**Background**
Small builders and home renovators mix concrete a barrow-load at a time, often on soft or sloping ground and a long way from the van. They need a portable electric concrete mixer with a tilting drum. One person should be able to wheel it to the job, fill it by shovel, empty it into a barrow and put it away. It stands outdoors, gets hosed down, and is splashed with cement slurry and grit every day. We expect to sell 4,000 a year.

**Goals**
- Mix a batch of 65 L, weighing up to 150 kg, at a drum speed of 20 to 30 rpm.
- Fill over a lip no higher than 1,150 mm. Pour into a barrow whose rim stands 480 mm high.
- Hold the drum at any working angle in steps of 20° or less, and mouth down for storage.
- Let one person tilt the drum, full or empty, with no more than 120 N at the hand, and release its lock with no more than 60 N.

**Constraints**
- Mass: 55 kg at most. Lifting the mixer to wheel it takes 300 N at most.
- Size: it passes a 750 mm door opening when set for storage, and is no longer than 1,250 mm, to lie across a trailer.
- It stays upright on a 10° slope, empty or full.
- Supply: a 230 V, 50 Hz, 10 A socket through an earthed plug. Electrical parts are protected to IP44. The drum must not restart by itself after a power cut.
- A 12 mm test finger must not reach any place where driven parts draw in.
- Works cost: 170 euros at most, at the stated volume.

**Design reasoning**

**1. What the batch asks of the machine**

150 kg is 1,470 N; I design for 1,600 N. With the drum's own weight, each side of the stand carries about 1,000 N. If the blades lift the batch until its weight acts 88 mm to one side, the drum needs 1,600 × 0.088 = 140 Nm. At 26 rpm (2.7 rad/s) that is 380 W, so a 550 W motor leaves room for belt and gear losses.

**2. A drum twice the size of its batch**

The drum is 570 mm across inside and holds about 135 L, so the mix has room to tumble. Two steel blades lift it. I make the drum from two DC01 pressings, a 1.52 mm bowl and a 1.21 mm cone, joined at a flange. A single shell would have to be rolled and seam welded, and the blades fitted through a 390 mm mouth. Eight M6 screws clamp the flanges over a foam gasket; 1.6 mm washers set its squeeze.

**3. Where the tilt axis goes**

The mouth's bead sweeps 412 mm from the tilt axis and the spindle's end 416 mm. A 480 mm barrow therefore needs the axis above 892 mm. With the drum 40° above level, the lip stands 78 mm over the axis, so the shovel limit puts the axis below 1,072 mm. I choose 947 mm. The drum then clears the stand's cross tube by 19 mm and can turn right round.

**4. Driving a drum that tilts**

A gearmotor behind the drum is the obvious alternative. Its 7.3 kg motor, about 0.45 m from the axis, adds 32 Nm to the 20 Nm of the empty drum when it lies level. That is 52 / 0.3 = 173 N at a 625 mm handwheel, against the 120 N allowed. It also needs a costly gearbox for 140 Nm.

So the motor stays on the stand, and the last gear lies on the tilt axis. A pinion there meshes with crown teeth under the drum's flange at every tilt. A ring with radial teeth would need a pinion parallel to the drum, and a bevel pair as well.

- The belt reduces 180 to 30, or 6:1; the gears reduce 120 to 13, or 9.2:1. 1,450 / (6 × 9.23) = 26 rpm.
- At full motor power the drum gets about 200 Nm. The tooth force is 200 / 0.30 = 670 N, small for module 5.
- Coarse teeth can stay as cast, with 1.8 mm of backlash and 2.25 mm of root clearance. This serves the cost aim.

**5. Carrying the drum from one end**

The drum turns on two sealed 6206 bearings, 64 mm apart, round a fixed C45 spindle. With the drum level and the whole batch and drum, 2,000 N, taken as centred on the tilt axis, the upper one carries 2,000 × 322 / 64 = 10.1 kN, against a static rating of 11.2 kN. The 30 mm spindle sees 2,000 × 332 = 664 Nm at its boss, or 250 MPa, against a yield of about 305 MPa for normalised C45. Fatigue at its collar's sharp shoulder has still to be worked out before release.

The spindle stands in a U-shaped yoke of 30 × 50 × 4 mm S355 box tube. The offset load twists the yoke's base: 1,000 N × 359 mm = 359 Nm each way, about 38 MPa of shear in a closed tube. An open channel would be far softer in twist, and the gears would feel it.

**6. Two wheels, one foot, and the motor over the wheels**

Three supports do not rock on rough ground. The 660 mm axle gives a wide track against the slope and still passes the door. The motor hangs on the wheel side and the handle is on the leg. I estimate 235 N to lift it. With the motor on the leg side, its 72 N would add about 95 N, and the 300 N limit would be broken. The handle lies across the machine, inside the handwheel's outer face, so it adds no length.

The uprights are 40 × 50 × 2 mm tube. Leg and axle bracket bolt on with three M8 bolts each, through sleeves that keep the tubes from being crushed.

**7. A lock that cement cannot make slip**

A friction clamp at 100 mm radius would need about 2,000 N to hold 40 Nm at a friction of 0.2, and grit would change that. I use a plate with 24 slots, one every 15°, and a sprung tooth on the handwheel. Pulling the rim rocks the wheel 7° and lifts the tooth 9 mm, out of its 5.5 mm engagement. The spring gives about 190 N, 20 mm from the pivot: 3.8 Nm, or 13 N at the rim.

A loaded tooth also rubs in its slot. With a 520 mm handwheel I estimate up to 70 N to free it, 10 N over the limit. A weaker spring or sloping flanks would ease it, but could let the tooth out under load. So I enlarge the wheel instead: at 300 mm radius the same moment takes 70 × 247.5 / 300 = 58 N. This costs 0.5 kg, and the rim still passes 126 mm above the handle.

**8. Keeping fingers, water and slurry out**

Two polypropylene guards close round the mesh, 3.5 to 5 mm from the turning drum. The motor case draws air through a louvre whose slats fall outward, and drains through slots underneath. A two-pole no-volt switch prevents a restart. A steel shield separates its cables from the belt.

**9. Making 4,000 a year**

- Bowl, cone, hub dish, locking plate and end plate: pressed, since this volume pays for dies. They need open shapes, generous radii and holes pierced after drawing.
- Leg, foot, blades and motor bracket: laser cut and bent, with one bend radius. Braces, lug, tooth and belt shield are flat laser parts.
- Axle head, struts and spoke: laser blanks pressed to channels.
- Uprights, cross tube, axle and handle: sawn stock tube, drilled where needed.
- Yoke and handwheel rim: bent and rolled tube.
- Bearing blocks, ring gear and pinion: sand cast iron with draft; only fits, faces and holes are machined.
- Spindle, pinion shaft, hub and trunnions: turned. The hub's seats are bored after welding.
- Cover and guards: moulded polypropylene. Pulley: die-cast aluminium.
- Bought: motor, belt, bearings, wheels, switch, capacitor, cord, gland, seals and fasteners.

**10. Order of assembly**

1. Weld and paint the frame, leg, axle bracket, yoke, bowl and handwheel.
2. Fit the wheels; bolt the leg and axle bracket to the frame.
3. Bond the drive trunnion into the yoke; fit the pinion shaft, pinion, blocks and guards.
4. Lower the yoke into the uprights and bolt the blocks.
5. Fit the locking plate, spring and handwheel.
6. Fit the end plate, pulley, motor, belt and shield; wire up and close the cover.
7. Press the bearings into the hub with the spindle; fit blades, ring gear, gasket and cone.
8. Lower the spindle into the yoke's boss, set the gear mesh with its shim, tighten its nut and run the mixer empty.

**11. Check against the brief**

- Batch of 65 L and 150 kg: to be tested. I estimate 80 L below the lip at 40° above level, but only 50 L at 25°, so a full batch needs the steeper notch.
- Drum speed: met, about 26 rpm, within 20 to 30.
- Filling lip: met, 1,025 mm of the 1,150 allowed, at the 40° notch. Barrow: met, the mouth never drops below 535 mm, over a 480 mm rim.
- Steps: met, 15° all round against 20°; the nearest storage notch is 5° from vertical. The locked drum has about 3° of play.
- Tilting force: to be tested. An estimated 23 Nm with a full drum gives 77 N, and 20 Nm with the drum empty and level gives 67 N.
- Lock release: to be tested. The spring alone takes 13 to 15 N. With a full batch and the motor off I estimate 33 to 58 N, and little less with the drum empty and level, unless the user first turns the rim to unload the tooth. That leaves only 2 N in hand, so it has to be tried with grit in the slots, as has the tooth's hold under load.
- Mass: missed, an estimated 62 kg. At least 62 − 55 = 7 kg must come out, plus whatever the longer guard called for below adds, first from the ring gear, the yoke and the drum's sheet; how thin they can be has to be worked out for strength and for the gears' mesh.
- Lifting force: to be tested, an estimated 235 N.
- Door: met, about 665 mm for 750. Length: met, about 1,130 mm for 1,250.
- Slope: to be tested. I estimate 16° empty and 12° full with the mouth downhill. Soft ground: to be tested with a full drum; if the 80 × 156 mm foot or the 44 mm tyres sink enough to use up the 12 − 10 = 2° in hand, they must be widened.
- Supply: met, through an earthed CEE 7/7 plug; even if efficiency times power factor is only 0.5, the motor draws 550 / (0.5 × 230) = 4.8 A of the 10 A. No restart: met by the no-volt switch. IP44: to be tested. Hosing down: not shown, as IP44 covers splashes but not jets; the IP54 switch, whose face lies open to the jet, needs a higher rating, and so does the IP54 motor unless the vented case is shown to keep the jet off it.
- Test finger: met at the belt, whose case has no opening wider than about 6 mm, between the louvre's slats; to be tested at the guards, but missed at the yoke's other arm, which the open crown teeth pass within 4 mm. Elsewhere the teeth also run open. The guards must run on round the whole ring gear and over that arm, which adds mass, and width in storage, where the door leaves 750 − 665 = 85 mm. Only the yoke's two arms can carry so long a guard; how to keep it stiff enough to stay off the teeth when it is pushed, and how to drain it, has to be worked out. This longer guard and the lighter parts are not yet in the model that follows, and it cannot be released without both.
- Cost: not costed, so the 170 euros are not shown; parts and labour have to be priced before release, with the longer guard. As-cast teeth, laser-cut flat parts, and one upright and one block design for both sides serve it.

The belt is tensioned by hand, in slots with 5 mm of travel each way and no jack screw.

design.py (build123d, millimetres) builds the pieces and their assembly, and ends with product, the parts list, where each made piece names the folder of its shop programs. Its other words: bodies: what moves as one, the first standing still; joins: how the copies of a body hold; joints: a tree, each at 0 in the pose drawn; after: joints that move first; holds_by: the pair that keeps a setting, or hand, or load; stops: copies that meet at the end of a range; couples: gears, screws, belts and cables; springs: their two ends; cables: drawn only; order: each copy with the way it comes from, and how far; show: about six seconds of the product at work; carries: the load of its use; yearly: how many are made in a year; spec: the ratings, loads, sizes and flows of such a product. Part 1 of 3:

FILE: design.py
"""Tilting-drum concrete mixer, 135 L, 550 W: belt and crown gear drive, handwheel with a slot lock."""
from functools import cache
from math import acos, asin, cos, degrees, hypot, pi, radians, sin, sqrt, tan

from build123d import *


# Sheet gauges and clearance holes
SHIELD_T, CONE_T, DRUM_T, LIGHT_T, LEG_T, HEAVY_T, LOCK_T, LUG_T = 0.91, 1.21, 1.52, 2.28, 2.66, 3.04, 4.76, 6.35
BEND_R, CAST_DRAFT, CAST_STOCK = 3, 1.2, 1.5
M4_HOLE, M6_HOLE, M8_HOLE, M10_HOLE = 4.5, 6.6, 9, 10.5
WASHER_T = 1.6  # ISO 7089, M6 and M8
LOCK_WASHER_D, LOCK_WASHER_BORE, LOCK_WASHER_T = 10, 6.4, 0.7  # DIN 9250, under the heads of the short M6 screws

# Stand
AXIS_Z = 947  # tilt axis above the floor
POST_X, POST_W, POST_D, POST_WALL, POST_R = 381, 40, 50, 2, 4
POST_IN, POST_OUT = POST_X - POST_W / 2, POST_X + POST_W / 2
POST_FOOT, POST_DROP = 425, 25  # lower end; top below the tilt axis
CROSS_Z, CROSS_D, CROSS_WALL = 493, 38, 2
BRACE_OUT, BRACE_IN, BRACE_TIP = 116, 43, 3
JOINT_X, JOINT_Z, SIDE_BOLT_Z = 373, (440, 495), 456  # the three bolts at each end
SLEEVE_D, SLEEVE_BORE, SLEEVE_HOLE, SLEEVE_PLAY = 13, 9, 13.5, 0.5  # through both walls, and short of the smallest tube: the bolts grip it, but can't crush it
CHANNEL_W = POST_D + 0.6  # inside of leg and axle head; the bolts draw the flanges in
CHANNEL_X = POST_OUT + LEG_T
LEG_TOP, LEG_DEPTH = 527, 39
HEAD_FOOT, HEAD_KNEE, HEAD_TOP, HEAD_DEPTH = 375, 454, 513, 72
FOOT_X, FOOT_W, FOOT_L, FOOT_LIP, FOOT_ANGLE, FOOT_HOLE = 347, 80, 156, 13, 50, (51, 44)
HANDLE_Z, HANDLE_REACH, HANDLE_WALL = 497, 185, 1.5
AXLE_D, AXLE_WALL, AXLE_HALF = 22, 2.5, 330
AXLE_X = -(CHANNEL_X - LIGHT_T - AXLE_D / 2)
STRUT_Z, STRUT_LEAN, STRUT_W, STRUT_DEPTH, STRUT_R, STRUT_FORK = 417, 35, (71, 28), 22, 5, 12
SWAGE_Y, SWAGE_L, SWAGE_W, SWAGE_H, SWAGE_SLOPE = -170, 270, 18, 2.5, 30  # the stiffening bead along each strut, at its foot
WHEEL_D, TYRE_W, WHEEL_Y, WHEEL_HUB, WHEEL_RIM, WHEEL_RIBS = 203, 44, 291, 52, 124, 5
AXLE_WASHER, SPLIT_D = 3, 4
SPLIT_Y = [WHEEL_Y + way * (WHEEL_HUB / 2 + AXLE_WASHER + SPLIT_D / 2 + 0.3) for way in (-1, 1)]
CASE_LUG_AT, CASE_LUG_SIZE = (45, -146), (120, 30)  # its bolts beside and below the tilt axis

# Tilt bearing blocks: z = 0 is the ears' outer face
EAR_X, EAR_Y, EAR_T, EAR_R, BLOCK_L, BLOCK_R = 405, 38, 9, 12, 45, 22.5
SHANK_L, SHANK_PLAY, SHANK_BOLT, SHANK_NOSE = 42, 1, 42, 2.5  # enters the smallest EN 10219 tube, whose walls the bolt draws in
SHANK_FLOAT = 1.8  # its play along the tilt axis, so that the ears can line up with the case lug
SEAM_D, SEAM_DEPTH = 16, 1.2  # flutes for the tube's inner weld bead
TRUNNION_D, TRUNNION_PLAY, CLIP_PLAY = 35, 0.3, 0.3

# Yoke, in the drum's frame: z along the drum, origin on the tilt axis
TILT = 65  # the drum's axis from upright
YOKE_X, YOKE_Z, YOKE_TOP, YOKE_R = 329.5, -359, 25, 200
YOKE_W, YOKE_H, YOKE_WALL, YOKE_CORNER = 30, 50, 4, 6
CAP_INSET, DRAIN_D, DRAIN_X = 1.5, 6, 50
TRUNNION_X, TRUNNION_BORE = 313, 25  # the tilt trunnion's inner end
DRIVE_HEAD, DRIVE_HEAD_T, BOND_GAP = 39, 2, 0.05  # the drive trunnion's head, and its play in the yoke
DRIVE_X = YOKE_X - YOKE_W / 2 - DRIVE_HEAD_T
BOSS_D, BOSS_L = 38, 48

# Gears: a spur pinion on the tilt axis and crown teeth under the flange
MODULE, PINION_TEETH, RING_TEETH, SHIFT, PRESSURE = 5, 13, 120, 0.3, 20
BACKLASH, END_RELIEF, MESH_GAP = 1.8, 0.5, 1  # room for the cast ring's run-out and the yoke's sag
RING_IN, RING_OUT, RING_T, RING_TAP, RING_DRILL = 291, 314, 11, 13, 15
RING_TIP = MODULE * (PINION_TEETH / 2 + SHIFT - 1) + MESH_GAP
RING_Z = RING_TIP + 2.25 * MODULE + RING_T  # its back, on the bowl's flange
PINION_X, PINION_W, ROOT_R = 292, 19, 2

# Drum: the lines are (radius, z) of the inner face, and their corner radii
GASKET_D, GASKET_T, GASKET_HOLE = (644, 588), 2.5, 12.5  # closed-cell foam; a washer in each hole sets its squeeze
BOWL_TOP = RING_Z + DRUM_T
CONE_FOOT = BOWL_TOP + WASHER_T
FLANGE_R, LIP_Z, SCREW_R, SCREWS, SCREW_TURN = 327, 46, 307, 8, 21  # the cone's flange is turned down over the bowl's, to LIP_Z
BASE_Z, BASE_R, KNEE = -240, 160, (281, -182)
BASE_SLOPE = (KNEE[1] - BASE_Z) / (KNEE[0] - BASE_R)
BOWL_LINE = [(0, BASE_Z), (BASE_R, BASE_Z), KNEE, (283.5, BOWL_TOP), (FLANGE_R - 3, BOWL_TOP)], (20, 30, 7.5)
SHOULDER, NECK, MOUTH_Z, BEAD_D, BEAD_CURL = (285, 247), (195, 343), 352, 13, 310
CONE_LINE = [(FLANGE_R, LIP_Z), (FLANGE_R, CONE_FOOT), (287, CONE_FOOT), SHOULDER, NECK, (NECK[0], MOUTH_Z)], (3, 9, 25, 6)
BLADE_BASE_SCREW, BLADE_CONE_SCREW = (-16, 139), (112, 266)  # x, y; angle, z
BLADE_HEEL, BLADE_RISE, BLADE_KNEE, BLADE_LOWER = 0, 77, 50, 303
BLADE_TAB, BLADE_EDGES = 32, (202, 268)  # edges at the knee, from the drum's axis
SEAL_D, SEAL_BORE, SEAL_T, SEAL_HOLE, SEAL_ROOM = 14, 8.7, 1, 8.5, 22  # bonded seal M8; holes in drum and hub dish
SEAT_SAG = 0.6  # of the cone under a blade's flat tab

# Drum bearings
BIG, SMALL, BIG_BALL = (30, 62, 16), (15, 28, 7), 9.5  # 6206 and 6902: bore, outside, width
HUB_TOP, HUB_D, HUB_LIP, HUB_LIP_D, HUB_L = BASE_Z - DRUM_T, 74, 8, 54, 95
SKIRT_D, SKIRT_L = 68, 5  # a thin end for the weld to the bowl
COLLAR_D, COLLAR_L, SHIM_T = 37, 48, 2  # the shim is chosen to set the gears' mesh
SEAT_GRIP, HUB_GRIP = 0.01, 0.025  # the rings that turn are tight: k5 on the pinion shaft, N7 in the hub
SEAT_PLAY, HUB_RELIEF = 0.01, 0.3  # the rings that stand slide: H7 in the trunnion, g6 on the spindle
UPPER_Z = HUB_TOP - HUB_LIP - BIG[2]
LOWER_Z = UPPER_Z - COLLAR_L - BIG[2]
BOSS_Z = LOWER_Z - SHIM_T - BOSS_L
DISH_R, DISH_HOLE = 180, HUB_D + 0.2
SPINDLE_THREAD, SPINDLE_END, SPINDLE_WASHER = 20, 36, 8
SOCKET, SOCKET_L, SOCKET_PILOT = 8, 10, (8.2, 13)  # for an ISO 2936 key, which holds the spindle against its lock nut

# Circlips by size: thickness, groove, groove width, lug, ring width
SHAFT_CLIPS = {15: (1, 14.3, 1.1, 3.6, 2.2), 35: (1.5, 33, 1.6, 5.6, 3.9)}  # DIN 471
BORE_CLIPS = {28: (1.2, 29.4, 1.3, 4.8, 2.9), 62: (2, 65, 2.15, 7.3, 5.5)}  # DIN 472

# Pinion shaft, as distances from the drum's axis
SPACER_D, SPACER_BORE, SPACER_L = 19, 15.5, 5
SHAFT_COLLAR, SHAFT_X, KEY_B, KEY_DEPTH, KEYWAY = 18, PINION_X - 3, 5, 3, 9.8
INNER_X = PINION_X + PINION_W + SPACER_L
OUTER_X, DRIVE_END, DRIVE_LIP = 403, 414, 24
PULLEY_X, PULLEY_HUB = OUTER_X + SMALL[2] + SPACER_L, 28
SHAFT_END, SHAFT_TAP = PULLEY_X + PULLEY_HUB - 1, 16
KEYS = {"pinion": (PINION_X + PINION_W / 2, 16), "pulley": (PULLEY_X + PULLEY_HUB / 2 - 0.5, 25)}  # middle, length

# Guards
GUARD_R, GUARD_IN, GUARD_TOP, GUARD_FLOOR, GUARD_KNEE, GUARD_END_Z = 346, 289, 51, -46, 45, 14
GUARD_LONG, GUARD_SHORT, GUARD_JOINT = 132, 104, 0.5
GUARD_GAP, GUARD_DRAFT = 3.5, 0.8  # to the turning drum, too narrow for a finger
GUARD_TAB, TAB_Z, TAB_W, TAB_T, TAB_RIB, GUARD_SCREWS = 38, GUARD_FLOOR + 2, 22, 3.5, 2, (-58, -73)
WALL = 3  # of the mouldings

# Tilt lock, from the ears' face outward
LOCK_R, LOCK_DISH, LOCK_SLOTS, LOCK_SLOT, CLIP_HOLE = 102, 13, 24, (22, 9), 48
LOCK_LINE = [(CLIP_HOLE / 2, LOCK_T), (49, LOCK_T), (60, LOCK_DISH), (LOCK_R, LOCK_DISH), (LOCK_R, 0.5)], (6, 12, 12)
PIVOT_X, RIM_X, RIM_R, RIM_D, RIM_WALL, ROCK = 442, 477, 300, 25, 1.5, 7  # the rim's radius keeps the loaded tooth's release under 60 N
SPOKE_X, SPOKE_W, SPOKE_END, SPOKE_EYE = 476, TRUNNION_D + 0.4, 18, 16  # back of the web; inside width; depth at the rim
TOOTH_R, TOOTH_W, TOOTH_L, TOOTH_FOOT = 74, 6.2, 5.5, SPOKE_X - EAR_X - LOCK_DISH  # its shoulder, from the web's back
LOCK_PLACES = PolarLocations(TOOTH_R + 2, LOCK_SLOTS, TILT - 90).local_locations  # slots
TILT_END = SPOKE_X - 6
PIVOT_D, PIVOT_PLAY, PIVOT_L = 14, 0.15, 42  # the bolt clamps a sleeve, on which the spoke rocks
SPRING_D, SPRING_WIRE, SPRING_L, SPRING_FREE, SPRING_SEAT, SEAT_L = 16, 2.5, 40, 51, 15, 20
POCKET_D, POCKET_BORE, POCKET_FLOOR = 22, 17, 5
POCKET_L = SPRING_L + SPRING_SEAT * (1 - cos(radians(ROCK))) - (TILT_END - PIVOT_X) * sin(radians(ROCK))  # its mouth stops the rocking
SPRING_X = SPOKE_X - HEAVY_T - POCKET_D / 2

# Motor case: x toward the front, y up, z outward from the ears' face
CASE_W, CASE_TOP, CASE_FOOT, CASE_CORNER, CASE_RIM, CASE_STEP, CASE_DRAFT, CASE_ROUND = 120, 164, -244, 42, 20, 12, 2, 16
CASE_SIDE = [(165, 93), (125, 97), (79, 104), (38, 123), (1, 156), (-35, 192), (-72, 217), (-108, 229), (-140, 232), (-199, 224), (-245, 202)]
PLATE_STEP, PLATE_BOSS, PLATE_PANEL, PLATE_SLOPE = POST_OUT + LUG_T - EAR_X, 60, 22, 30
PANEL_Z, BORDER_Z = PLATE_STEP + LIGHT_T, 2 * PLATE_STEP + LIGHT_T  # inner faces
FOAM_INSET, FOAM_T, FOAM_SET = (13, 19), 3, 2.1
SCREW_INSET = 7.7
CASE_SCREWS = [(way * x, y) for way in (1, -1) for x, y in (
    ((CASE_W - SCREW_INSET) * cos(pi / 3), CASE_TOP - CASE_W + (CASE_W - SCREW_INSET) * sin(pi / 3)),
    (CASE_W - SCREW_INSET, -50), (CASE_W - SCREW_INSET, -185), (55, CASE_FOOT + SCREW_INSET))]
PLATE_HOLE = TRUNNION_D + 2  # the block's face covers it
PAD_W, PAD_Y, PAD_Z = 150, (-211, -141), 225  # the step low on the outer face
VENT_W, VENT_PITCH, VENTS, VENT_L, VENT_Z = 4, 10, 14, 50, 51  # air leaves and water drains through the underside
LOUVRE_R, LOUVRE_H, LOUVRE_SLIT, LOUVRE_GAP, SLATS = 48, 12, 0.7, 2, 10  # the fan's intake
SHIELD_INSET, SHIELD_FOOT, SHIELD_R, SHIELD_Y = 19, -100, 64, -138  # its lower edge is cut round the motor
STANDOFFS, STANDOFF_L, CLIP_REACH, CLIP_R = [(-86, -62), (86, -62), (0, 118)], 45, 11.5, 4.8
SWITCH_Y, SWITCH_Z, SWITCH_FACE, SWITCH_BODY, SWITCH_SCREW, BUTTON_X = 88, 92, (88, 56, 4), (58, 44, 38), 37, 11
GLAND_AT, CAPACITOR_AT, EARTH_AT = (-74, -200), (73, -199), (-40, -204)
GLAND_D, EARTH_D, CORD_D, CORD_IN, CORD_DROP = 16, 5, 7.2, 25, 120

# Belt drive
PULLEY_D, PULLEY_W, PULLEY_WEB, PULLEY_BOSS, PULLEY_HOLES, MOTOR_PULLEY = 180, 20, 3.5, 28, 6, 30
BELT_Z, BELT_RIBS, RIB_PITCH, RIB_H, BELT_H = PULLEY_X - EAR_X + 14, 6, 2.34, 1.8, 3.5  # section PJ
WEB_Z = BELT_Z + EAR_X - PULLEY_X
MOTOR_Y, MOTOR_Z, MOTOR_D, MOTOR_L, MOTOR_PCD = -140, 43, 132, 164, 85
LOUVRE_Z = MOTOR_Z + MOTOR_L + LOUVRE_GAP
BRACKET_W, BRACKET_L, BRACKET_FEET, BRACKET_BOLT, BRACKET_SLOT = 112, 84, (180, 70), (76, 18), 19
END_WASHER_D = 25

CENTRED = (Align.CENTER, Align.CENTER, Align.MIN)
FLIP = Rot(180, 0, 0)


# ---------- Features that several pieces share

def turned(*points):
    """A half section of (radius, z), revolved about z."""
    with BuildPart() as body:
        with BuildSketch(Plane.XZ):
            Polygon(*points, align=None)
        revolve(axis=Axis.Z)
    return body.part


def tube(d, bore, length):
    with BuildPart() as body:
        with BuildSketch():
            Circle(d / 2)
            Circle(bore / 2, mode=Mode.SUBTRACT)
        extrude(amount=length)
    return body.part


def drill(d, at, along, depth=200):
    """Cuts a hole from a point."""
    add(Solid.make_cylinder(d / 2, depth, Plane(at, z_dir=along)), mode=Mode.SUBTRACT)


def bend(sheet, a, b, angle, t, r=BEND_R):
    """Adds a bend on the edge a-b of a sheet, and gives the plane of the flange, which lies left of a-b."""
    a, b, up = sheet.from_local_coords(a), sheet.from_local_coords(b), sheet.z_dir
    axis = Axis(a + up * (r + t), b - a) if angle > 0 else Axis(a - up * r, a - b)
    add(Solid.revolve(Face(Wire.make_polygon([a, b, b + up * t, a + up * t])), abs(angle), axis))
    return Plane(axis.position + (a - axis.position).rotate(axis, abs(angle)), b - a, up.rotate(axis, abs(angle)))


def contour(points, radii):
    """The rounded line of one face of a pressing."""
    with BuildLine() as line:
        FilletPolyline(*points, radius=radii)
    return line.wire()


def pressing(line, t):
    """Sheet of thickness t on the right of a line of (radius, z), revolved about z."""
    with BuildPart() as body:
        with BuildSketch(Plane.XZ):
            add(Face(line.offset_2d(t, side=Side.RIGHT, closed=True)))
        revolve(axis=Axis.Z)
    return body.part


# ---------- Stand

def make_upright():
    """Box tube; +x is its outer side."""
    with BuildPart() as upright:
        with BuildSketch():
            RectangleRounded(POST_W, POST_D, POST_R)
            RectangleRounded(POST_W - 2 * POST_WALL, POST_D - 2 * POST_WALL, POST_R - POST_WALL, mode=Mode.SUBTRACT)
        extrude(amount=AXIS_Z - POST_DROP - POST_FOOT)
        for z in JOINT_Z:
            drill(SLEEVE_HOLE, (JOINT_X - POST_X, -POST_D, z - POST_FOOT), (0, 1, 0))
        drill(M8_HOLE, (0, -POST_D, AXIS_Z - SHANK_BOLT - POST_FOOT), (0, 1, 0))
        drill(SLEEVE_HOLE, (-POST_W, 0, SIDE_BOLT_Z - POST_FOOT), (1, 0, 0))
    return upright.part


def make_long_sleeve():
    return tube(SLEEVE_D, SLEEVE_BORE, POST_D - SLEEVE_PLAY)


def make_short_sleeve():
    return tube(SLEEVE_D, SLEEVE_BORE, POST_W - SLEEVE_PLAY)


def make_cross_tube():
    return tube(CROSS_D, CROSS_D - 2 * CROSS_WALL, 2 * POST_IN)


def make_brace():
    far = BRACE_OUT - BRACE_TIP
    with BuildPart() as brace:
        with BuildSketch():
            Polygon((BRACE_IN, 0), (far, 0), (far, BRACE_TIP), (BRACE_TIP, far), (0, far), (0, BRACE_IN), align=None)
        extrude(amount=HEAVY_T)
    return brace.part


def make_case_lug():
    with BuildPart() as lug:
        with BuildSketch():
            RectangleRounded(*CASE_LUG_SIZE, 8)
            with GridLocations(2 * CASE_LUG_AT[0], 0, 2, 1):
                Circle(M8_HOLE / 2, mode=Mode.SUBTRACT)
        extrude(amount=LUG_T)
    return lug.part


def post_channel(foot, top, edge):
    """A channel round an upright's outer side; edge lists the flanges' free edge as (height, depth)."""
    half, root = CHANNEL_W / 2 - BEND_R, BEND_R + LEG_T
    with BuildPart() as channel:
        with BuildSketch():
            Polygon((0, 0), (0, top - foot), (-half, top - foot), (-half, 0), align=None)
        extrude(amount=LEG_T)
        with BuildSketch(bend(Plane.XY, (-half, 0), (-half, top - foot), 90, LEG_T)):
            Polygon((0, 0), (top - foot, 0), *[(z - foot, depth - root) for z, depth in edge], align=None)
            with Locations(*[(z - foot, CHANNEL_X - JOINT_X - root) for z in JOINT_Z]):
                Circle(M8_HOLE / 2, mode=Mode.SUBTRACT)
        extrude(amount=LEG_T)
        mirror(about=Plane.YZ)
        drill(M8_HOLE, (0, SIDE_BOLT_Z - foot, 0), (0, 0, 1))
    return channel.part


def make_leg():
    return post_channel(HEAVY_T, LEG_TOP, [(LEG_TOP, LEG_DEPTH), (HEAVY_T, LEG_DEPTH)])


def make_axle_head():
    return post_channel(HEAD_FOOT, HEAD_TOP, [(HEAD_TOP, POST_W), (HEAD_KNEE, HEAD_DEPTH), (HEAD_FOOT, HEAD_DEPTH)])


def make_foot():
    """Its outer edge is turned up as a skid."""
    with BuildPart() as foot:
        with BuildSketch() as sole:
            Rectangle(FOOT_W, FOOT_L, align=(Align.MIN, Align.CENTER))
            fillet(sole.vertices().group_by(Axis.X)[0], 8)
            with Locations(*[(FOOT_HOLE[0], way * FOOT_HOLE[1]) for way in (1, -1)]):
                Circle(M8_HOLE / 2, mode=Mode.SUBTRACT)
        extrude(amount=HEAVY_T)
        with BuildSketch(bend(Plane.XY, (FOOT_W, FOOT_L / 2), (FOOT_W, -FOOT_L / 2), FOOT_ANGLE, HEAVY_T)) as lip:
            Rectangle(FOOT_L, FOOT_LIP, align=Align.MIN)
            fillet(lip.vertices().group_by(Axis.Y)[-1], 6)
        extrude(amount=HEAVY_T)
    return foot.part


def make_handle():
    return tube(AXLE_D, AXLE_D - 2 * HANDLE_WALL, HANDLE_REACH + POST_D / 2)


STRUT_L = (STRUT_Z - WHEEL_D / 2 - AXLE_D / 2 - LIGHT_T * sin(radians(STRUT_LEAN))) / cos(radians(STRUT_LEAN))


def strut_form(lift):
    """A tapered bar whose faces are the strut's outside with its bead, or lifted by the gauge its inside."""
    taper, shift = (STRUT_W[0] - STRUT_W[1]) / STRUT_L, 2 * lift * tan(radians(SWAGE_SLOPE / 2))
    ends = 20, -STRUT_L - 30
    with BuildPart() as form:
        with BuildSketch(Plane.XY.offset(lift)):
            Polygon(*[(lift * hypot(1, taper) - STRUT_W[0] - taper * y, y) for y in ends], *[(-lift, y) for y in ends[::-1]], align=None)
        extrude(amount=2 * STRUT_DEPTH)
        fillet(form.edges().group_by(Axis.Z)[0].sort_by(SortBy.LENGTH)[-2:], STRUT_R + LIGHT_T - lift)
        with BuildSketch(Plane((-(STRUT_W[0] + taper * SWAGE_Y) / 2, SWAGE_Y, lift))):
            SlotOverall(SWAGE_L - shift, SWAGE_W - shift, rotation=90 + degrees(taper / 2))
        extrude(amount=-SWAGE_H, taper=90 - SWAGE_SLOPE)
        fillet(form.faces().sort_by(Axis.Z)[0].edges(), 6 - lift)
        fillet(form.faces().filter_by(Plane.XY).sort_by(Axis.Z)[1].inner_wires()[0].edges(), 3 + lift)
    return form.part


def make_front_strut():
    """A tapered channel: y runs up it to the axle head, and its flanges fork over the axle."""
    slant, root, fork = -1 / tan(radians(STRUT_LEAN)), STRUT_R + LIGHT_T, -STRUT_L - STRUT_FORK
    with BuildPart() as strut:
        add(strut_form(0))
        add(strut_form(LIGHT_T), mode=Mode.SUBTRACT)
        with BuildSketch(Plane.YZ):
            Polygon((slant * LIGHT_T, -root), (slant * LIGHT_T, LIGHT_T), (slant * STRUT_DEPTH, STRUT_DEPTH), (fork, STRUT_DEPTH), (fork, root + 4),
                    (-STRUT_L, root), (-STRUT_L, -root), align=None)
        extrude(amount=2 * STRUT_W[0], both=True, mode=Mode.INTERSECT)
    return strut.part


def make_rear_strut():
    return mirror(make_front_strut(), Plane.YZ)

def make_axle():
    with BuildPart() as axle:
        add(tube(AXLE_D, AXLE_D - 2 * AXLE_WALL, 2 * AXLE_HALF))
        for y in SPLIT_Y:
            for way in (1, -1):
                drill(SPLIT_D, (0, -AXLE_D, AXLE_HALF + way * y), (0, 1, 0))
    return axle.part

def block_casting():
    """Boss, ears and shank as cast, with stock on the ears' face, the shoulder and the shank."""
    foot, r = -POST_DROP - CAST_STOCK - 1, BLOCK_R + 0.5
    with BuildPart() as casting:
        with BuildSketch(Plane.XY.offset(CAST_STOCK)) as body:
            with BuildLine():
                Polyline((-r, 0), (-POST_D / 2 - 1, foot), (POST_D / 2 + 1, foot), (r, 0))
                RadiusArc((r, 0), (-r, 0), -r)
            make_face()
            with Locations((0, foot)):
                Rectangle(POST_D - 2 * POST_WALL + 2 * CAST_STOCK + 1, SHANK_L, align=(Align.CENTER, Align.MAX))
            fillet(body.vertices().group_by(Axis.Y)[0], 4)
        extrude(amount=-BLOCK_L - CAST_STOCK, taper=CAST_DRAFT)
        with BuildSketch(Plane.XY.offset(CAST_STOCK)):
            SlotCenterToCenter(2 * EAR_Y, 2 * EAR_R)
        extrude(amount=-EAR_T - CAST_STOCK, taper=2 * CAST_DRAFT)
        fillet([e for e in casting.edges().filter_by(Plane.XY) if abs(e.center().Z + EAR_T) < 0.01 and abs(e.center().X) < r + 1], 2)
    return casting.part


SHANK = Plane((0, -POST_DROP, POST_X - EAR_X), (1, 0, 0), (0, -1, 0))
SHANK_SIZE = POST_D - 2 * POST_WALL - SHANK_PLAY, POST_W - 2 * POST_WALL - SHANK_FLOAT, 4


def make_bearing_block():
    with BuildPart() as block:
        add(block_casting())
        split(bisect_by=Plane.XY, keep=Keep.BOTTOM)
        split(bisect_by=SHANK, keep=Keep.BOTTOM)
        with BuildSketch(SHANK):
            RectangleRounded(*SHANK_SIZE)
        extrude(amount=SHANK_L)
        chamfer(block.faces().sort_by(Axis.Y)[0].edges(), SHANK_NOSE)
        with BuildSketch(SHANK):
            with GridLocations(0, SHANK_SIZE[1] + SEAM_D - 2 * SEAM_DEPTH, 1, 2):
                Circle(SEAM_D / 2)
        extrude(amount=SHANK_L, mode=Mode.SUBTRACT)
        Hole(TRUNNION_D / 2)
        with GridLocations(2 * EAR_Y, 0, 2, 1):
            Hole(M8_HOLE / 2)
        drill(M8_HOLE, (-POST_D, -SHANK_BOLT, POST_X - EAR_X), (1, 0, 0))
    return block.part


# ---------- Yoke and pinion shaft

def make_yoke():
    with BuildPart() as yoke:
        with BuildLine(Plane.XZ) as path:
            FilletPolyline((-YOKE_X, YOKE_TOP), (-YOKE_X, YOKE_Z), (YOKE_X, YOKE_Z), (YOKE_X, YOKE_TOP), radius=YOKE_R)
        with BuildSketch(Plane((-YOKE_X, 0, YOKE_TOP))):
            RectangleRounded(YOKE_W, YOKE_H, YOKE_CORNER)
            RectangleRounded(YOKE_W - 2 * YOKE_WALL, YOKE_H - 2 * YOKE_WALL, YOKE_CORNER - YOKE_WALL, mode=Mode.SUBTRACT)
        sweep(path=path.wire())
        for way in (1, -1):
            drill(TRUNNION_D, (0, 0, 0), (way, 0, 0), EAR_X)
        drill(BOSS_D, (0, 0, YOKE_Z + YOKE_W), (0, 0, -1))
        for way in (1, -1):
            drill(DRAIN_D, (way * DRAIN_X, 0, YOKE_Z), (0, 0, -1))
        for z in GUARD_SCREWS:
            drill(4, (-YOKE_X, -YOKE_H, z), (0, 1, 0))
    return yoke.part


def make_yoke_cap():
    with BuildPart() as cap:
        with BuildSketch():
            RectangleRounded(YOKE_W - 2 * CAP_INSET, YOKE_H - 2 * CAP_INSET, YOKE_CORNER - CAP_INSET)
        extrude(amount=LIGHT_T)
    return cap.part


JOURNAL_R = (TRUNNION_D - TRUNNION_PLAY) / 2
# Two circlips locate each block on its trunnion, so that lock and belt stay in line; the uprights spring to suit
BLOCK_GROOVE = EAR_X - BLOCK_L - CLIP_PLAY - SHAFT_CLIPS[TRUNNION_D][2]
TILT_GROOVES = [x - TRUNNION_X for x in (BLOCK_GROOVE, EAR_X + CLIP_PLAY)]
DRIVE_GROOVES = [x - DRIVE_X for x in (YOKE_X + YOKE_W / 2 + CLIP_PLAY, BLOCK_GROOVE, EAR_X + LIGHT_T + CLIP_PLAY)]  # the first keeps it in the yoke


def clip_grooves(places):
    _, groove, width, *_ = SHAFT_CLIPS[TRUNNION_D]
    return [corner for z in places for corner in ((JOURNAL_R, z), (groove / 2, z), (groove / 2, z + width), (JOURNAL_R, z + width))]


def make_drive_trunnion():
    """A finished bearing cartridge, set into the yoke after welding; it carries no tilting torque."""
    _, groove, width, *_ = BORE_CLIPS[SMALL[1]]
    r, seat = (SMALL[1] + SEAT_PLAY) / 2, (TRUNNION_D - BOND_GAP) / 2
    lip, clip, length = INNER_X - DRIVE_X, OUTER_X + SMALL[2] - DRIVE_X, DRIVE_END - DRIVE_X
    return turned((DRIVE_HEAD / 2, 0), (DRIVE_HEAD / 2, DRIVE_HEAD_T), (seat, DRIVE_HEAD_T), (seat, DRIVE_GROOVES[0]), *clip_grooves(DRIVE_GROOVES)[1:],
                  (JOURNAL_R, length - 0.3), (JOURNAL_R - 0.3, length), (r + 0.5, length), (r, length - 0.5), (r, clip + width), (groove / 2, clip + width),
                  (groove / 2, clip), (r, clip), (r, lip), (DRIVE_LIP / 2, lip), (DRIVE_LIP / 2, 0))


def make_tilt_trunnion():
    """The lock spring and its pocket bear on a flat at the outer end."""
    r, length = JOURNAL_R, TILT_END - TRUNNION_X
    with BuildPart() as trunnion:
        add(turned((r, 0), *clip_grooves(TILT_GROOVES), (r, length - 0.3), (r - 0.3, length), (TRUNNION_BORE / 2, length), (TRUNNION_BORE / 2, 0)))
        drill(PIVOT_D, (0, -TRUNNION_D, PIVOT_X - TRUNNION_X), (0, 1, 0))
        with Locations((SPRING_SEAT, 0, length - SEAT_L)):
            Box(TRUNNION_D, TRUNNION_D, SEAT_L, align=(Align.MIN, Align.CENTER, Align.MIN), mode=Mode.SUBTRACT)
    return trunnion.part


def make_spindle_boss():
    return tube(BOSS_D - 0.2, BIG[0], BOSS_L)


def shaft_outside():
    """(radius, z) from the pinion's end: hub seat, bearing seat, collar, bearing seat, hub seat."""
    r, collar, (_, groove, width, *_) = SMALL[0] / 2 - 0.02, SHAFT_COLLAR / 2, SHAFT_CLIPS[SMALL[0]]
    seat, inner, outer = (SMALL[0] + SEAT_GRIP) / 2, INNER_X + SMALL[2], OUTER_X + SMALL[2]
    line = [(r - 0.5, SHAFT_X), (r, SHAFT_X + 0.5), (r, PINION_X - width), (groove / 2, PINION_X - width), (groove / 2, PINION_X), (r, PINION_X),
            (r, INNER_X - 1), (seat, INNER_X), (seat, inner), (collar, inner), (collar, OUTER_X), (seat, OUTER_X), (seat, outer), (r, outer + 1),
            (r, SHAFT_END - 0.5), (r - 0.5, SHAFT_END)]
    return [(radius, x - SHAFT_X) for radius, x in line]


def make_pinion_shaft():
    length = SHAFT_END - SHAFT_X
    with BuildPart() as shaft:
        add(turned((0, 0), *shaft_outside(), (0, length)))
        drill(6, (0, 0, length), (0, 0, -1), SHAFT_TAP)
        drill(5, (0, 0, length), (0, 0, -1), SHAFT_TAP + 3)
        for middle, key_length in KEYS.values():  # keyseats to DIN 6885
            with BuildSketch(Plane((SMALL[0] / 2 - KEY_DEPTH, 0, middle - SHAFT_X), (0, 0, 1), (1, 0, 0))):
                SlotOverall(key_length, KEY_B)
            extrude(amount=KEY_B, mode=Mode.SUBTRACT)
    return shaft.part


def make_spacer():
    return tube(SPACER_D, SPACER_BORE, SPACER_L)


def keyed_bore():
    """Cuts the 15 mm bore with its keyway to DIN 6885."""
    Hole(SMALL[0] / 2)
    Box(KEYWAY, KEY_B, 4 * PULLEY_HUB, align=(Align.MIN, Align.CENTER, Align.CENTER), mode=Mode.SUBTRACT)


PINION_BASE = MODULE * PINION_TEETH / 2 * cos(radians(PRESSURE))


def spread(r):
    """Half the angle that a pinion tooth takes up at radius r."""
    angle, slant = radians(PRESSURE), acos(min(PINION_BASE / r, 1))
    return (pi / 2 + 2 * SHIFT * tan(angle)) / PINION_TEETH + tan(angle) - angle - tan(slant) + slant


def pinion_outline():
    """Involute teeth, each flank drawn as one arc; a tooth lies on +x."""
    root, tip = (MODULE * (PINION_TEETH / 2 + SHIFT + high) for high in (-1.25, 1))
    with BuildSketch() as outline:
        Circle(root)
        with BuildSketch(mode=Mode.PRIVATE) as tooth:
            with BuildLine():
                side = [Vector(r, 0).rotate(Axis.Z, degrees(spread(r))) for r in (root - 1, PINION_BASE, (PINION_BASE + tip) / 2, tip)]
                Polyline((side[0].X, 0), side[0], side[1])
                ThreePointArc(*side[1:])
                mirror(about=Plane.XZ)
                Line(side[3], (side[3].X, -side[3].Y))
            make_face()
        with PolarLocations(0, PINION_TEETH):
            add(tooth.sketch)
        fillet([v for v in outline.vertices() if abs(hypot(v.X, v.Y) - root) < 0.01 and abs(v.Y) > 0.01], ROOT_R)
    return outline.sketch


def pinion_casting():
    """The teeth stay as cast; the wide end has stock for facing."""
    with BuildPart() as casting:
        extrude(pinion_outline(), amount=PINION_W + CAST_STOCK, taper=CAST_DRAFT)
    return Pos(0, 0, PINION_W + CAST_STOCK) * FLIP * casting.part


def make_pinion():
    with BuildPart() as pinion:
        add(pinion_casting())
        split(bisect_by=Plane.XY.offset(PINION_W), keep=Keep.BOTTOM)
        keyed_bore()
    return pinion.part


def guard_form(reach, inset):
    """The guard's outside, or with inset the room in it; y runs from the yoke along the ring gear, and is the mould's pull."""
    lean = tan(radians(GUARD_DRAFT))
    with BuildPart() as form:
        with BuildSketch(Plane.YZ) as side:
            Polygon((-9, GUARD_FLOOR - 9 * lean), (GUARD_KNEE, GUARD_FLOOR + GUARD_KNEE * lean), (reach, GUARD_END_Z),
                    (reach, GUARD_TOP - reach * lean), (-9, GUARD_TOP + 9 * lean), align=None)
            fillet(side.vertices().sort_by(Axis.Y)[1:3], 12)
            if inset:
                offset(amount=-inset)
        extrude(amount=-GUARD_R)
        Cylinder(GUARD_R - inset, GUARD_R, mode=Mode.INTERSECT)
    return form.part


def guard_room(reach):
    """All that the guard leaves open: its hollow, the way of bowl, ring gear and flange, and the yoke's arm as far as its cap."""
    ring, lip, teeth, flange = RING_OUT + GUARD_GAP, FLANGE_R + CONE_T + GUARD_GAP, RING_TIP - GUARD_GAP, LIP_Z - GUARD_GAP
    with BuildPart() as room:
        add(guard_form(reach, WALL))
        add(turned((0, -GUARD_R), (GUARD_IN, -GUARD_R), (GUARD_IN, teeth), (ring, teeth), (ring, flange), (lip, flange), (lip, GUARD_R), (0, GUARD_R)))
        with BuildSketch(Plane.XZ.offset(-YOKE_H / 2)):
            with Locations((YOKE_W / 2 + 1 - YOKE_X, YOKE_TOP + LIGHT_T + 1)):
                Rectangle(GUARD_R, GUARD_R, align=Align.MAX)
        extrude(amount=YOKE_H, taper=-GUARD_DRAFT)
    return room.part


def guard_tab():
    """Hangs under the floor, on the side of the yoke, between two ribs."""
    with BuildPart() as tab:
        with BuildSketch():
            Rectangle(TAB_W, GUARD_TAB, align=(Align.CENTER, Align.MIN))
        extrude(amount=TAB_T, taper=GUARD_DRAFT)
        with BuildSketch():
            with GridLocations(TAB_W - TAB_RIB, 0, 2, 1):
                Rectangle(TAB_RIB, GUARD_TAB, align=(Align.CENTER, Align.MIN))
        extrude(amount=GUARD_KNEE - YOKE_H / 2 - 5, taper=GUARD_DRAFT)
    return Location((-YOKE_X, YOKE_H / 2, TAB_Z), (-90, 0, 0)) * tab.part


def guard(reach):
    """Half of a box round the mesh; the halves meet above the yoke's cap, and their tops close on the drum's flange."""
    with BuildPart() as half:
        add(guard_form(reach, 0))
        add(guard_tab())
        add(guard_room(reach), mode=Mode.SUBTRACT)
        split(bisect_by=Plane.XZ.offset(-GUARD_JOINT), keep=Keep.BOTTOM)
        for z in GUARD_SCREWS:
            drill(M4_HOLE, (-YOKE_X, 0, z), (0, 1, 0))
    return half.part


def make_long_guard():
    return guard(GUARD_LONG)


def make_short_guard():
    return mirror(guard(GUARD_SHORT), Plane.XZ)


# ---------- Drum

FLANGE_SCREWS = [Rot(0, 0, SCREW_TURN + 360 / SCREWS * k) * Pos(SCREW_R, 0, 0) for k in range(SCREWS)]
BLADES = [Rot(0, 0, 0), Rot(0, 0, 180)]


def cone_seat():
    """Where a blade's tab lies on the cone; the normal points into the drum."""
    (angle, z), slant = BLADE_CONE_SCREW, (Vector(NECK[0], 0, NECK[1]) - Vector(SHOULDER[0], 0, SHOULDER[1])).normalized()
    at = Vector(SHOULDER[0], 0, SHOULDER[1]) + slant * ((z - SHOULDER[1]) / slant.Z)
    return Plane(at.rotate(Axis.Z, angle), z_dir=Vector(-slant.Z, 0, slant.X).rotate(Axis.Z, angle)).offset(SEAT_SAG)


def flange_holes(d=M6_HOLE):
    for place in FLANGE_SCREWS:
        drill(d, place.position, (0, 0, 1))


def make_bowl():
    with BuildPart() as bowl:
        add(pressing(contour(*BOWL_LINE), DRUM_T))
        flange_holes()
        for blade in BLADES:
            drill(SEAL_HOLE, (blade * Pos(*BLADE_BASE_SCREW, BASE_Z + 1)).position, (0, 0, -1))
    return bowl.part


def cone_shell():
    with BuildPart() as cone:
        add(pressing(contour(*CONE_LINE), CONE_T))
        flange_holes()
        for blade in BLADES:
            seat = Plane(blade * cone_seat().location)
            drill(SEAL_HOLE, seat.origin + seat.z_dir, -seat.z_dir, 5)
    return cone.part


def mouth_bead():
    """The neck's own sheet, curled outward."""
    with BuildPart() as bead:
        with BuildSketch(Plane.XZ):
            with BuildLine():
                centre = NECK[0] + BEAD_D / 2, MOUTH_Z
                outer, inner = (CenterArc(centre, r, 180, -BEAD_CURL) for r in (BEAD_D / 2, BEAD_D / 2 - CONE_T))
                for end in (0, 1):
                    Line(outer @ end, inner @ end)
            make_face()
        revolve(axis=Axis.Z)
    return bead.part


def make_cone():
    with BuildPart() as cone:
        add(cone_shell())
        add(mouth_bead())
    return cone.part


def make_flange_gasket():
    with BuildPart() as gasket:
        add(tube(*GASKET_D, GASKET_T))
        flange_holes(GASKET_HOLE)
    return gasket.part


def crown_section(r, play):
    """A crown tooth at radius r: the rack that rolls on the drafted pinion there, so its flanks open outward."""
    pitch, foot = r * PINION_TEETH / RING_TEETH, RING_T - 0.1
    draft = (PINION_X + PINION_W + CAST_STOCK - r) * tan(radians(CAST_DRAFT))
    half = lambda z: pi * r / RING_TEETH - pitch * spread(pitch) + draft - play / 2 + (RING_Z - z - pitch) * tan(acos(PINION_BASE / pitch))
    with BuildSketch(Plane.YZ.offset(r)) as section:
        side = [(half(foot) + ROOT_R, 1), (half(foot) + ROOT_R, foot), (half(foot), foot), (half(RING_Z - RING_TIP), RING_Z - RING_TIP)]
        Polygon(*side, *[(-y, z) for y, z in side[::-1]], align=None)
        fillet(section.vertices().group_by(Axis.Y)[1].sort_by(Axis.X)[1:3], ROOT_R)
    return section.sketch


@cache
def ring_casting():
    """Teeth up, back on z = 0; a tooth stands over each screw, and bears in its middle."""
    high = RING_Z - RING_TIP + 1
    lean = high * tan(radians(CAST_DRAFT))
    with BuildPart() as tooth:
        loft([crown_section(RING_IN, BACKLASH + END_RELIEF), crown_section(PINION_X + PINION_W / 2, BACKLASH), crown_section(RING_OUT, BACKLASH + END_RELIEF)])
    with BuildPart() as ring:
        add(tube(2 * RING_OUT + 10, 2 * RING_IN - 10, RING_T))
        with PolarLocations(0, RING_TEETH):
            add(tooth.part)
        add(turned((RING_IN, 0), (RING_OUT, 0), (RING_OUT - lean, high), (RING_IN + lean, high)), mode=Mode.INTERSECT)
    return ring.part


def make_ring_gear():
    with BuildPart() as ring:
        add(ring_casting())
        with PolarLocations(SCREW_R, SCREWS):
            Cylinder(3, RING_TAP, align=CENTRED, mode=Mode.SUBTRACT)
            Cylinder(2.5, RING_DRILL, align=CENTRED, mode=Mode.SUBTRACT)
    return ring.part


def make_blade():
    """Two wings in a V, with a tab on the bowl's base and one on the cone."""
    t, (inner, outer), (screw_x, screw_y) = LEG_T, BLADE_EDGES, BLADE_BASE_SCREW
    base, seat = Plane.XY.offset(BASE_Z), cone_seat()
    near, far = screw_y - BLADE_TAB / 2 + 2, screw_y + BLADE_TAB / 2 - 2
    with BuildPart() as blade:
        with BuildSketch(base) as tab:
            Polygon((BLADE_HEEL, near), (BLADE_HEEL, far), (screw_x - 14, far), (screw_x - 14, near), align=None)
            fillet(tab.vertices().group_by(Axis.X)[0], 6)
            with Locations(BLADE_BASE_SCREW):
                Circle(M8_HOLE / 2, mode=Mode.SUBTRACT)
        extrude(amount=t)
        lower = bend(base, (BLADE_HEEL, far), (BLADE_HEEL, near), BLADE_RISE, t)
        knee = (far - outer, BLADE_LOWER), (far - inner, BLADE_LOWER)
        with BuildSketch(lower):  # its outer edge follows the bowl
            Polygon((0, 0), (far - near, 0), (far - near, 12), knee[1], knee[0], (far - outer, 80), (0, 12), align=None)
            with BuildSketch(mode=Mode.PRIVATE) as window:
                Polygon((-6, 45), (-64, 255), (-89, 255), (-89, 95), align=None)
                fillet(window.vertices(), 6)
            add(window.sketch, mode=Mode.SUBTRACT)
        extrude(amount=t)
        upper = bend(lower, *knee, BLADE_KNEE, t)
        turn, screw = radians(upper.z_dir.get_angle(seat.z_dir)), upper.to_local_coords(seat.origin)
        inward = Vector(seat.z_dir.dot(upper.x_dir), seat.z_dir.dot(upper.y_dir)).normalized()
        middle = Vector(screw.X, screw.Y) + inward * (((BEND_R + t) * (1 - cos(turn)) + screw.Z * cos(turn)) / sin(turn))
        a, b = (middle + inward.rotate(Axis.Z, way) * (BLADE_TAB / 2) for way in (-90, 90))
        with BuildSketch(upper):
            Polygon((0, 0), (outer - inner, 0), (outer - inner + 12, middle.Y - 45), b + inward * 10, b, a, a + inward * 10, (0, middle.Y - 60), align=None)
            with Locations(((outer - inner) / 2, middle.Y * 0.42)):
                SlotOverall(130, 22, rotation=90, mode=Mode.SUBTRACT)
        extrude(amount=t)
        top = bend(upper, a, b, degrees(turn), t)
        screw = top.to_local_coords(seat.origin)
        with BuildSketch(top) as tab:
            Rectangle(BLADE_TAB, screw.Y + 13, align=Align.MIN)
            fillet(tab.vertices().group_by(Axis.Y)[-1], 6)
            with Locations((screw.X, screw.Y)):
                Circle(M8_HOLE / 2, mode=Mode.SUBTRACT)
        extrude(amount=t)
    return blade.part


def dish_z(r):
    """The bowl's sloping underside, which the dish carries straight on to the hub."""
    return BASE_Z + (r - BASE_R) * BASE_SLOPE - DRUM_T * hypot(1, BASE_SLOPE)


def dish_holes():
    """Square to the sheet, under the blades' screws."""
    out = Vector(*BLADE_BASE_SCREW)
    place = Plane(out + (0, 0, dish_z(out.length)), z_dir=Vector(0, 0, 1) - out.normalized() * BASE_SLOPE)
    return [Plane(blade * place.location) for blade in BLADES]


def make_hub_dish():
    """A plain cone, so that the drum's moment passes through the sheet without bending it."""
    face = [(r, dish_z(r)) for r in (DISH_HOLE / 2, DISH_R)]
    with BuildPart() as dish:
        add(turned(*face, *[(r, z - LIGHT_T * hypot(1, BASE_SLOPE)) for r, z in face[::-1]]))
        for place in dish_holes():
            drill(SEAL_ROOM, place.origin + place.z_dir, -place.z_dir)
    return dish.part


HUB_WAIST = HUB_LIP + BIG[2] + 1, HUB_LIP + BIG[2] + COLLAR_L - 1  # relieved between the seats

def make_hub():
    """Seats two 6206 bearings; z = 0 is the end on the bowl."""
    _, groove, width, *_ = BORE_CLIPS[BIG[1]]
    r, clip, (near, far) = (BIG[1] - HUB_GRIP) / 2, HUB_TOP - LOWER_Z, HUB_WAIST
    return turned((SKIRT_D / 2, 0), (HUB_D / 2, 0), (HUB_D / 2, HUB_L - 0.5), (HUB_D / 2 - 0.5, HUB_L), (r + 0.5, HUB_L), (r, HUB_L - 0.5),
                  (r, clip + width), (groove / 2, clip + width), (groove / 2, clip), (r, clip), (r, far), (r + HUB_RELIEF, far - 1), (r + HUB_RELIEF, near + 1),
                  (r, near), (r, HUB_LIP), (HUB_LIP_D / 2, HUB_LIP), (HUB_LIP_D / 2, SKIRT_L), (SKIRT_D / 2, SKIRT_L))

def spindle_outside():
    """(radius, z) from the drum end: seat, collar, seat, shank in the boss, thread relief, M20."""
    r, shank, collar, thread = (BIG[0] - SEAT_PLAY) / 2, BIG[0] / 2 - 0.05, COLLAR_D / 2, SPINDLE_THREAD / 2
    seat, boss = 2 * BIG[2] + COLLAR_L, UPPER_Z + BIG[2] - BOSS_Z
    return [(r - 1, 0), (r, 1), (r, BIG[2]), (collar, BIG[2]), (collar, BIG[2] + COLLAR_L), (r, BIG[2] + COLLAR_L), (r, seat), (shank, seat + 1),
            (shank, boss - 7), (shank - 1, boss - 6), (thread - 1.8, boss - 6), (thread - 1.8, boss - 1), (thread, boss - 1),
            (thread, boss + SPINDLE_END - 2), (thread - 2, boss + SPINDLE_END)]


def make_spindle():
    line = spindle_outside()
    end = Plane.XY.offset(line[-1][1])
    with BuildPart() as spindle:
        add(turned((0, 0), *line, (0, end.origin.Z)))
        drill(SOCKET_PILOT[0], end.origin, (0, 0, -1), SOCKET_PILOT[1])
        with BuildSketch(end):
            RegularPolygon((SOCKET + 0.1) / 2, 6, major_radius=False)
        extrude(amount=-SOCKET_L, mode=Mode.SUBTRACT)
    return spindle.part


# ---------- Handwheel and lock

def make_locking_plate():
    with BuildPart() as plate:
        add(pressing(contour(*LOCK_LINE), LOCK_T))
        with BuildSketch():
            with GridLocations(2 * EAR_Y, 0, 2, 1):
                Circle(M8_HOLE / 2)
            with Locations(*LOCK_PLACES):
                SlotOverall(*LOCK_SLOT)
        extrude(amount=LOCK_DISH, mode=Mode.SUBTRACT)
    return plate.part


def make_handwheel_rim():
    with BuildPart() as rim:
        Torus(RIM_R, RIM_D / 2)
        Torus(RIM_R, RIM_D / 2 - RIM_WALL, mode=Mode.SUBTRACT)
    return rim.part


def make_spoke():
    """A channel across the rim. Its flanges carry the pivot bolt, and on the -y side the lock's tooth."""
    half, root, reach = SPOKE_W / 2 - BEND_R, BEND_R + HEAVY_T, RIM_R - RIM_D / 2
    end = sqrt(reach**2 - (SPOKE_W / 2 + HEAVY_T) ** 2)
    pivot = SPOKE_X - PIVOT_X
    edge = [(end, SPOKE_END), (50, SPOKE_END), (SPOKE_EYE, pivot + SPOKE_EYE), (-SPOKE_EYE, pivot + SPOKE_EYE), (14 - TOOTH_R, TOOTH_FOOT - 1),
            (-14 - TOOTH_R, TOOTH_FOOT - 1), (-150, SPOKE_END), (-end, SPOKE_END)]
    with BuildPart() as spoke:
        with BuildSketch():
            Rectangle(half, 2 * reach, align=(Align.MAX, Align.CENTER))
            Circle(reach, mode=Mode.INTERSECT)
        extrude(amount=HEAVY_T)
        with BuildSketch(bend(Plane.XY, (-half, -end), (-half, end), 90, HEAVY_T)):
            Polygon((0, 0), (2 * end, 0), *[(end + y, depth - root) for y, depth in edge], align=None)
            with Locations((end, pivot - root)):
                Circle(PIVOT_D / 2, mode=Mode.SUBTRACT)
        extrude(amount=HEAVY_T)
        mirror(about=Plane.YZ)
    return spoke.part


def make_pivot_sleeve():
    return tube(PIVOT_D - PIVOT_PLAY, M10_HOLE, PIVOT_L)


def make_lock_tooth():
    """A bulkhead between the spoke's flanges; its tooth has square flanks and a lead-in, and its shoulders rest on the plate."""
    half, tip = SPOKE_W / 2 - 0.2, TOOTH_FOOT + TOOTH_L
    with BuildPart() as tooth:
        with BuildSketch():
            Polygon((0, HEAVY_T), (half - BEND_R, HEAVY_T), (half, HEAVY_T + BEND_R), (half, TOOTH_FOOT), (TOOTH_W / 2, TOOTH_FOOT),
                    (TOOTH_W / 2, tip - 0.7), (TOOTH_W / 2 - 0.7, tip), (0, tip), align=None)
            mirror(about=Plane.YZ)
        extrude(amount=LUG_T)
    return tooth.part


def make_spring_pocket():
    with BuildPart() as pocket:
        Cylinder(POCKET_D / 2, POCKET_FLOOR + POCKET_L, align=CENTRED)
        drill(POCKET_BORE, (0, 0, POCKET_FLOOR), (0, 0, 1))
    return pocket.part


def make_lock_spring():
    return tube(SPRING_D, SPRING_D - 2 * SPRING_WIRE, SPRING_L)


# ---------- Motor case

def arch(inset):
    """The case's outline, so far inside its rim."""
    half, middle = CASE_W - inset, CASE_TOP - CASE_W
    with BuildSketch() as outline:
        with BuildLine():
            FilletPolyline((-half, middle), (-half, CASE_FOOT + inset), (half, CASE_FOOT + inset), (half, middle), radius=CASE_CORNER - inset)
            ThreePointArc((half, middle), (0, middle + half), (-half, middle))
        make_face()
    return outline.face()


def plate_form(lift):
    """A slab whose underside is the end plate's outer face, or lifted by the gauge its inner face."""
    shift, border = lift * tan(radians(PLATE_SLOPE / 2)), 2 * PLATE_STEP + lift
    with BuildPart() as form:
        extrude(Pos(0, 0, border) * arch(-10), amount=20, dir=(0, 0, 1))
        for z, outline in ((border, arch(PLATE_PANEL + shift)), (border - PLATE_STEP, Face(Wire.make_circle(PLATE_BOSS - shift)))):
            step = Pos(0, 0, z) * outline
            extrude(-step if step.normal_at().Z > 0 else step, amount=PLATE_STEP, taper=90 - PLATE_SLOPE)
            slope = form.faces(Select.LAST).filter_by(lambda f: 0.1 < -f.normal_at().Z < 0.99)
            rims = slope.edges().filter_by(Plane.XY).group_by(Axis.Z)
            fillet(rims[0], 6 - lift)
            fillet([e for e in form.edges() if any(e.is_same(r) for r in rims[-1])], 4 + lift)
    return form.part


def plate_holes():
    """(diameter, x, y) of the end plate's holes."""
    bolts = [(way * x, y) for way in (1, -1) for x, y in ((EAR_Y, 0), CASE_LUG_AT, *[(BRACKET_BOLT[0], MOTOR_Y + k * BRACKET_BOLT[1]) for k in (1, -1)])]
    return [(PLATE_HOLE, 0, 0), (GLAND_D + 0.2, *GLAND_AT), (8.5, *CAPACITOR_AT), (EARTH_D, *EARTH_AT),
            *[(M8_HOLE, *at) for at in bolts], *[(4, *at) for at in CASE_SCREWS + STANDOFFS]]


def make_end_plate():
    with BuildPart() as plate:
        add(plate_form(0))
        add(plate_form(LIGHT_T), mode=Mode.SUBTRACT)
        with BuildSketch():
            add(arch(WALL + 0.8))
            for d, *at in plate_holes():
                with Locations(tuple(at)):
                    Circle(d / 2, mode=Mode.SUBTRACT)
        extrude(amount=2 * BORDER_Z, both=True, mode=Mode.INTERSECT)
    return plate.part


def cover_form(inset):
    """The cover's body above its rim, with its step and the switch's recess; with inset, the room in it."""
    side = Edge.make_spline([Vector(y, z) for y, z in CASE_SIDE])
    line = [side @ (k / 12) + (side % (k / 12)).rotate(Axis.Z, 90) * inset for k in range(13)]
    with BuildPart() as form:
        extrude(Pos(0, 0, CASE_RIM - 1) * arch(CASE_STEP + inset), amount=240, taper=CASE_DRAFT)
        with BuildSketch(Plane.YZ.offset(-CASE_W)):
            with BuildLine():
                Spline(*line)
                Polyline(line[0], (line[0].X, 0), (line[-1].X, 0), line[-1])
            make_face()
        extrude(amount=2 * CASE_W, dir=(1, 0, 0), mode=Mode.INTERSECT)
        fillet(form.faces().sort_by(Axis.Z)[-1].edges(), CASE_ROUND - inset)
        with BuildPart(mode=Mode.PRIVATE) as pad:
            with BuildSketch(Plane((0, sum(PAD_Y) / 2, PAD_Z - inset))):
                RectangleRounded(PAD_W - 2 * inset, PAD_Y[1] - PAD_Y[0] - 2 * inset, 10 - inset)
            extrude(amount=-20, taper=-CASE_DRAFT)
            fillet(pad.faces().sort_by(Axis.Z)[-1].edges(), 4 - inset)
        add(pad.part)
        with BuildSketch(Plane((0, SWITCH_Y, SWITCH_Z - inset))):
            RectangleRounded(SWITCH_FACE[0] + 4 + 2 * inset, SWITCH_FACE[1] + 4 + 2 * inset, 6 + inset)
        extrude(amount=60, taper=-3, mode=Mode.SUBTRACT)
    return form.part


def cover_outside():
    with BuildPart() as outside:
        extrude(arch(0), amount=CASE_RIM, taper=1.5)
        fillet(outside.faces().sort_by(Axis.Z)[-1].edges(), 4)
        add(cover_form(0))
    return outside.part


def louvre_side(slat, back, lower_r, upper_r):
    """The air on one side of the louvre: slat lists (y, z) over one pitch, back is the height where it ends."""
    zigzag = [(MOTOR_Y + (k - SLATS / 2) * VENT_PITCH + y, LOUVRE_Z + z) for k in range(SLATS) for y, z in slat]
    low, high = LOUVRE_Z - 1, max(back, LOUVRE_Z + LOUVRE_H)
    with BuildPart() as air:
        with BuildSketch(Plane.YZ):
            Polygon(*zigzag, (zigzag[-1][0], back), (zigzag[0][0], back), align=None)
        extrude(amount=CASE_W, both=True)
        with Locations((0, MOTOR_Y, low)):
            Cone(lower_r, upper_r, high - low, align=CENTRED, mode=Mode.INTERSECT)
    return air.part


def cover_room():
    """The cover's hollow, less the rib that seats on the gasket, the screw bosses and the collar that feeds the motor's fan."""
    shelf, rib = CASE_RIM - WALL, BORDER_Z + FOAM_SET
    with BuildPart() as room:
        extrude(arch(WALL), amount=shelf, taper=1)
        extrude(Pos(0, 0, rib) * arch(CASE_STEP + 0.5), amount=shelf - rib, taper=-1, mode=Mode.SUBTRACT)
        extrude(Pos(0, 0, rib) * arch(CASE_STEP + WALL - 0.3), amount=CASE_RIM - 1 - rib, taper=degrees(0.3 / (CASE_RIM - 1 - rib)))
        add(cover_form(WALL))
        with Locations(*[(*at, BORDER_Z) for at in CASE_SCREWS]):
            Cone(5.2, 5.5, shelf - BORDER_Z, align=CENTRED, mode=Mode.SUBTRACT)
            Cone(1.44, 1.32, 11.3, align=CENTRED)
        with Locations(*[(way * SWITCH_SCREW, SWITCH_Y, SWITCH_Z - WALL - 10) for way in (1, -1)]):
            Cone(3.6, 3.8, 10, align=CENTRED, mode=Mode.SUBTRACT)
        with Locations((0, MOTOR_Y, LOUVRE_Z)):
            Cone(LOUVRE_R + WALL, LOUVRE_R + WALL + 1, 30, align=CENTRED, mode=Mode.SUBTRACT)
        add(louvre_side([(LOUVRE_SLIT, LOUVRE_H - WALL), (VENT_PITCH, 0)], LOUVRE_Z - 1, LOUVRE_R + 0.7, LOUVRE_R + 0.3))
    return room.part
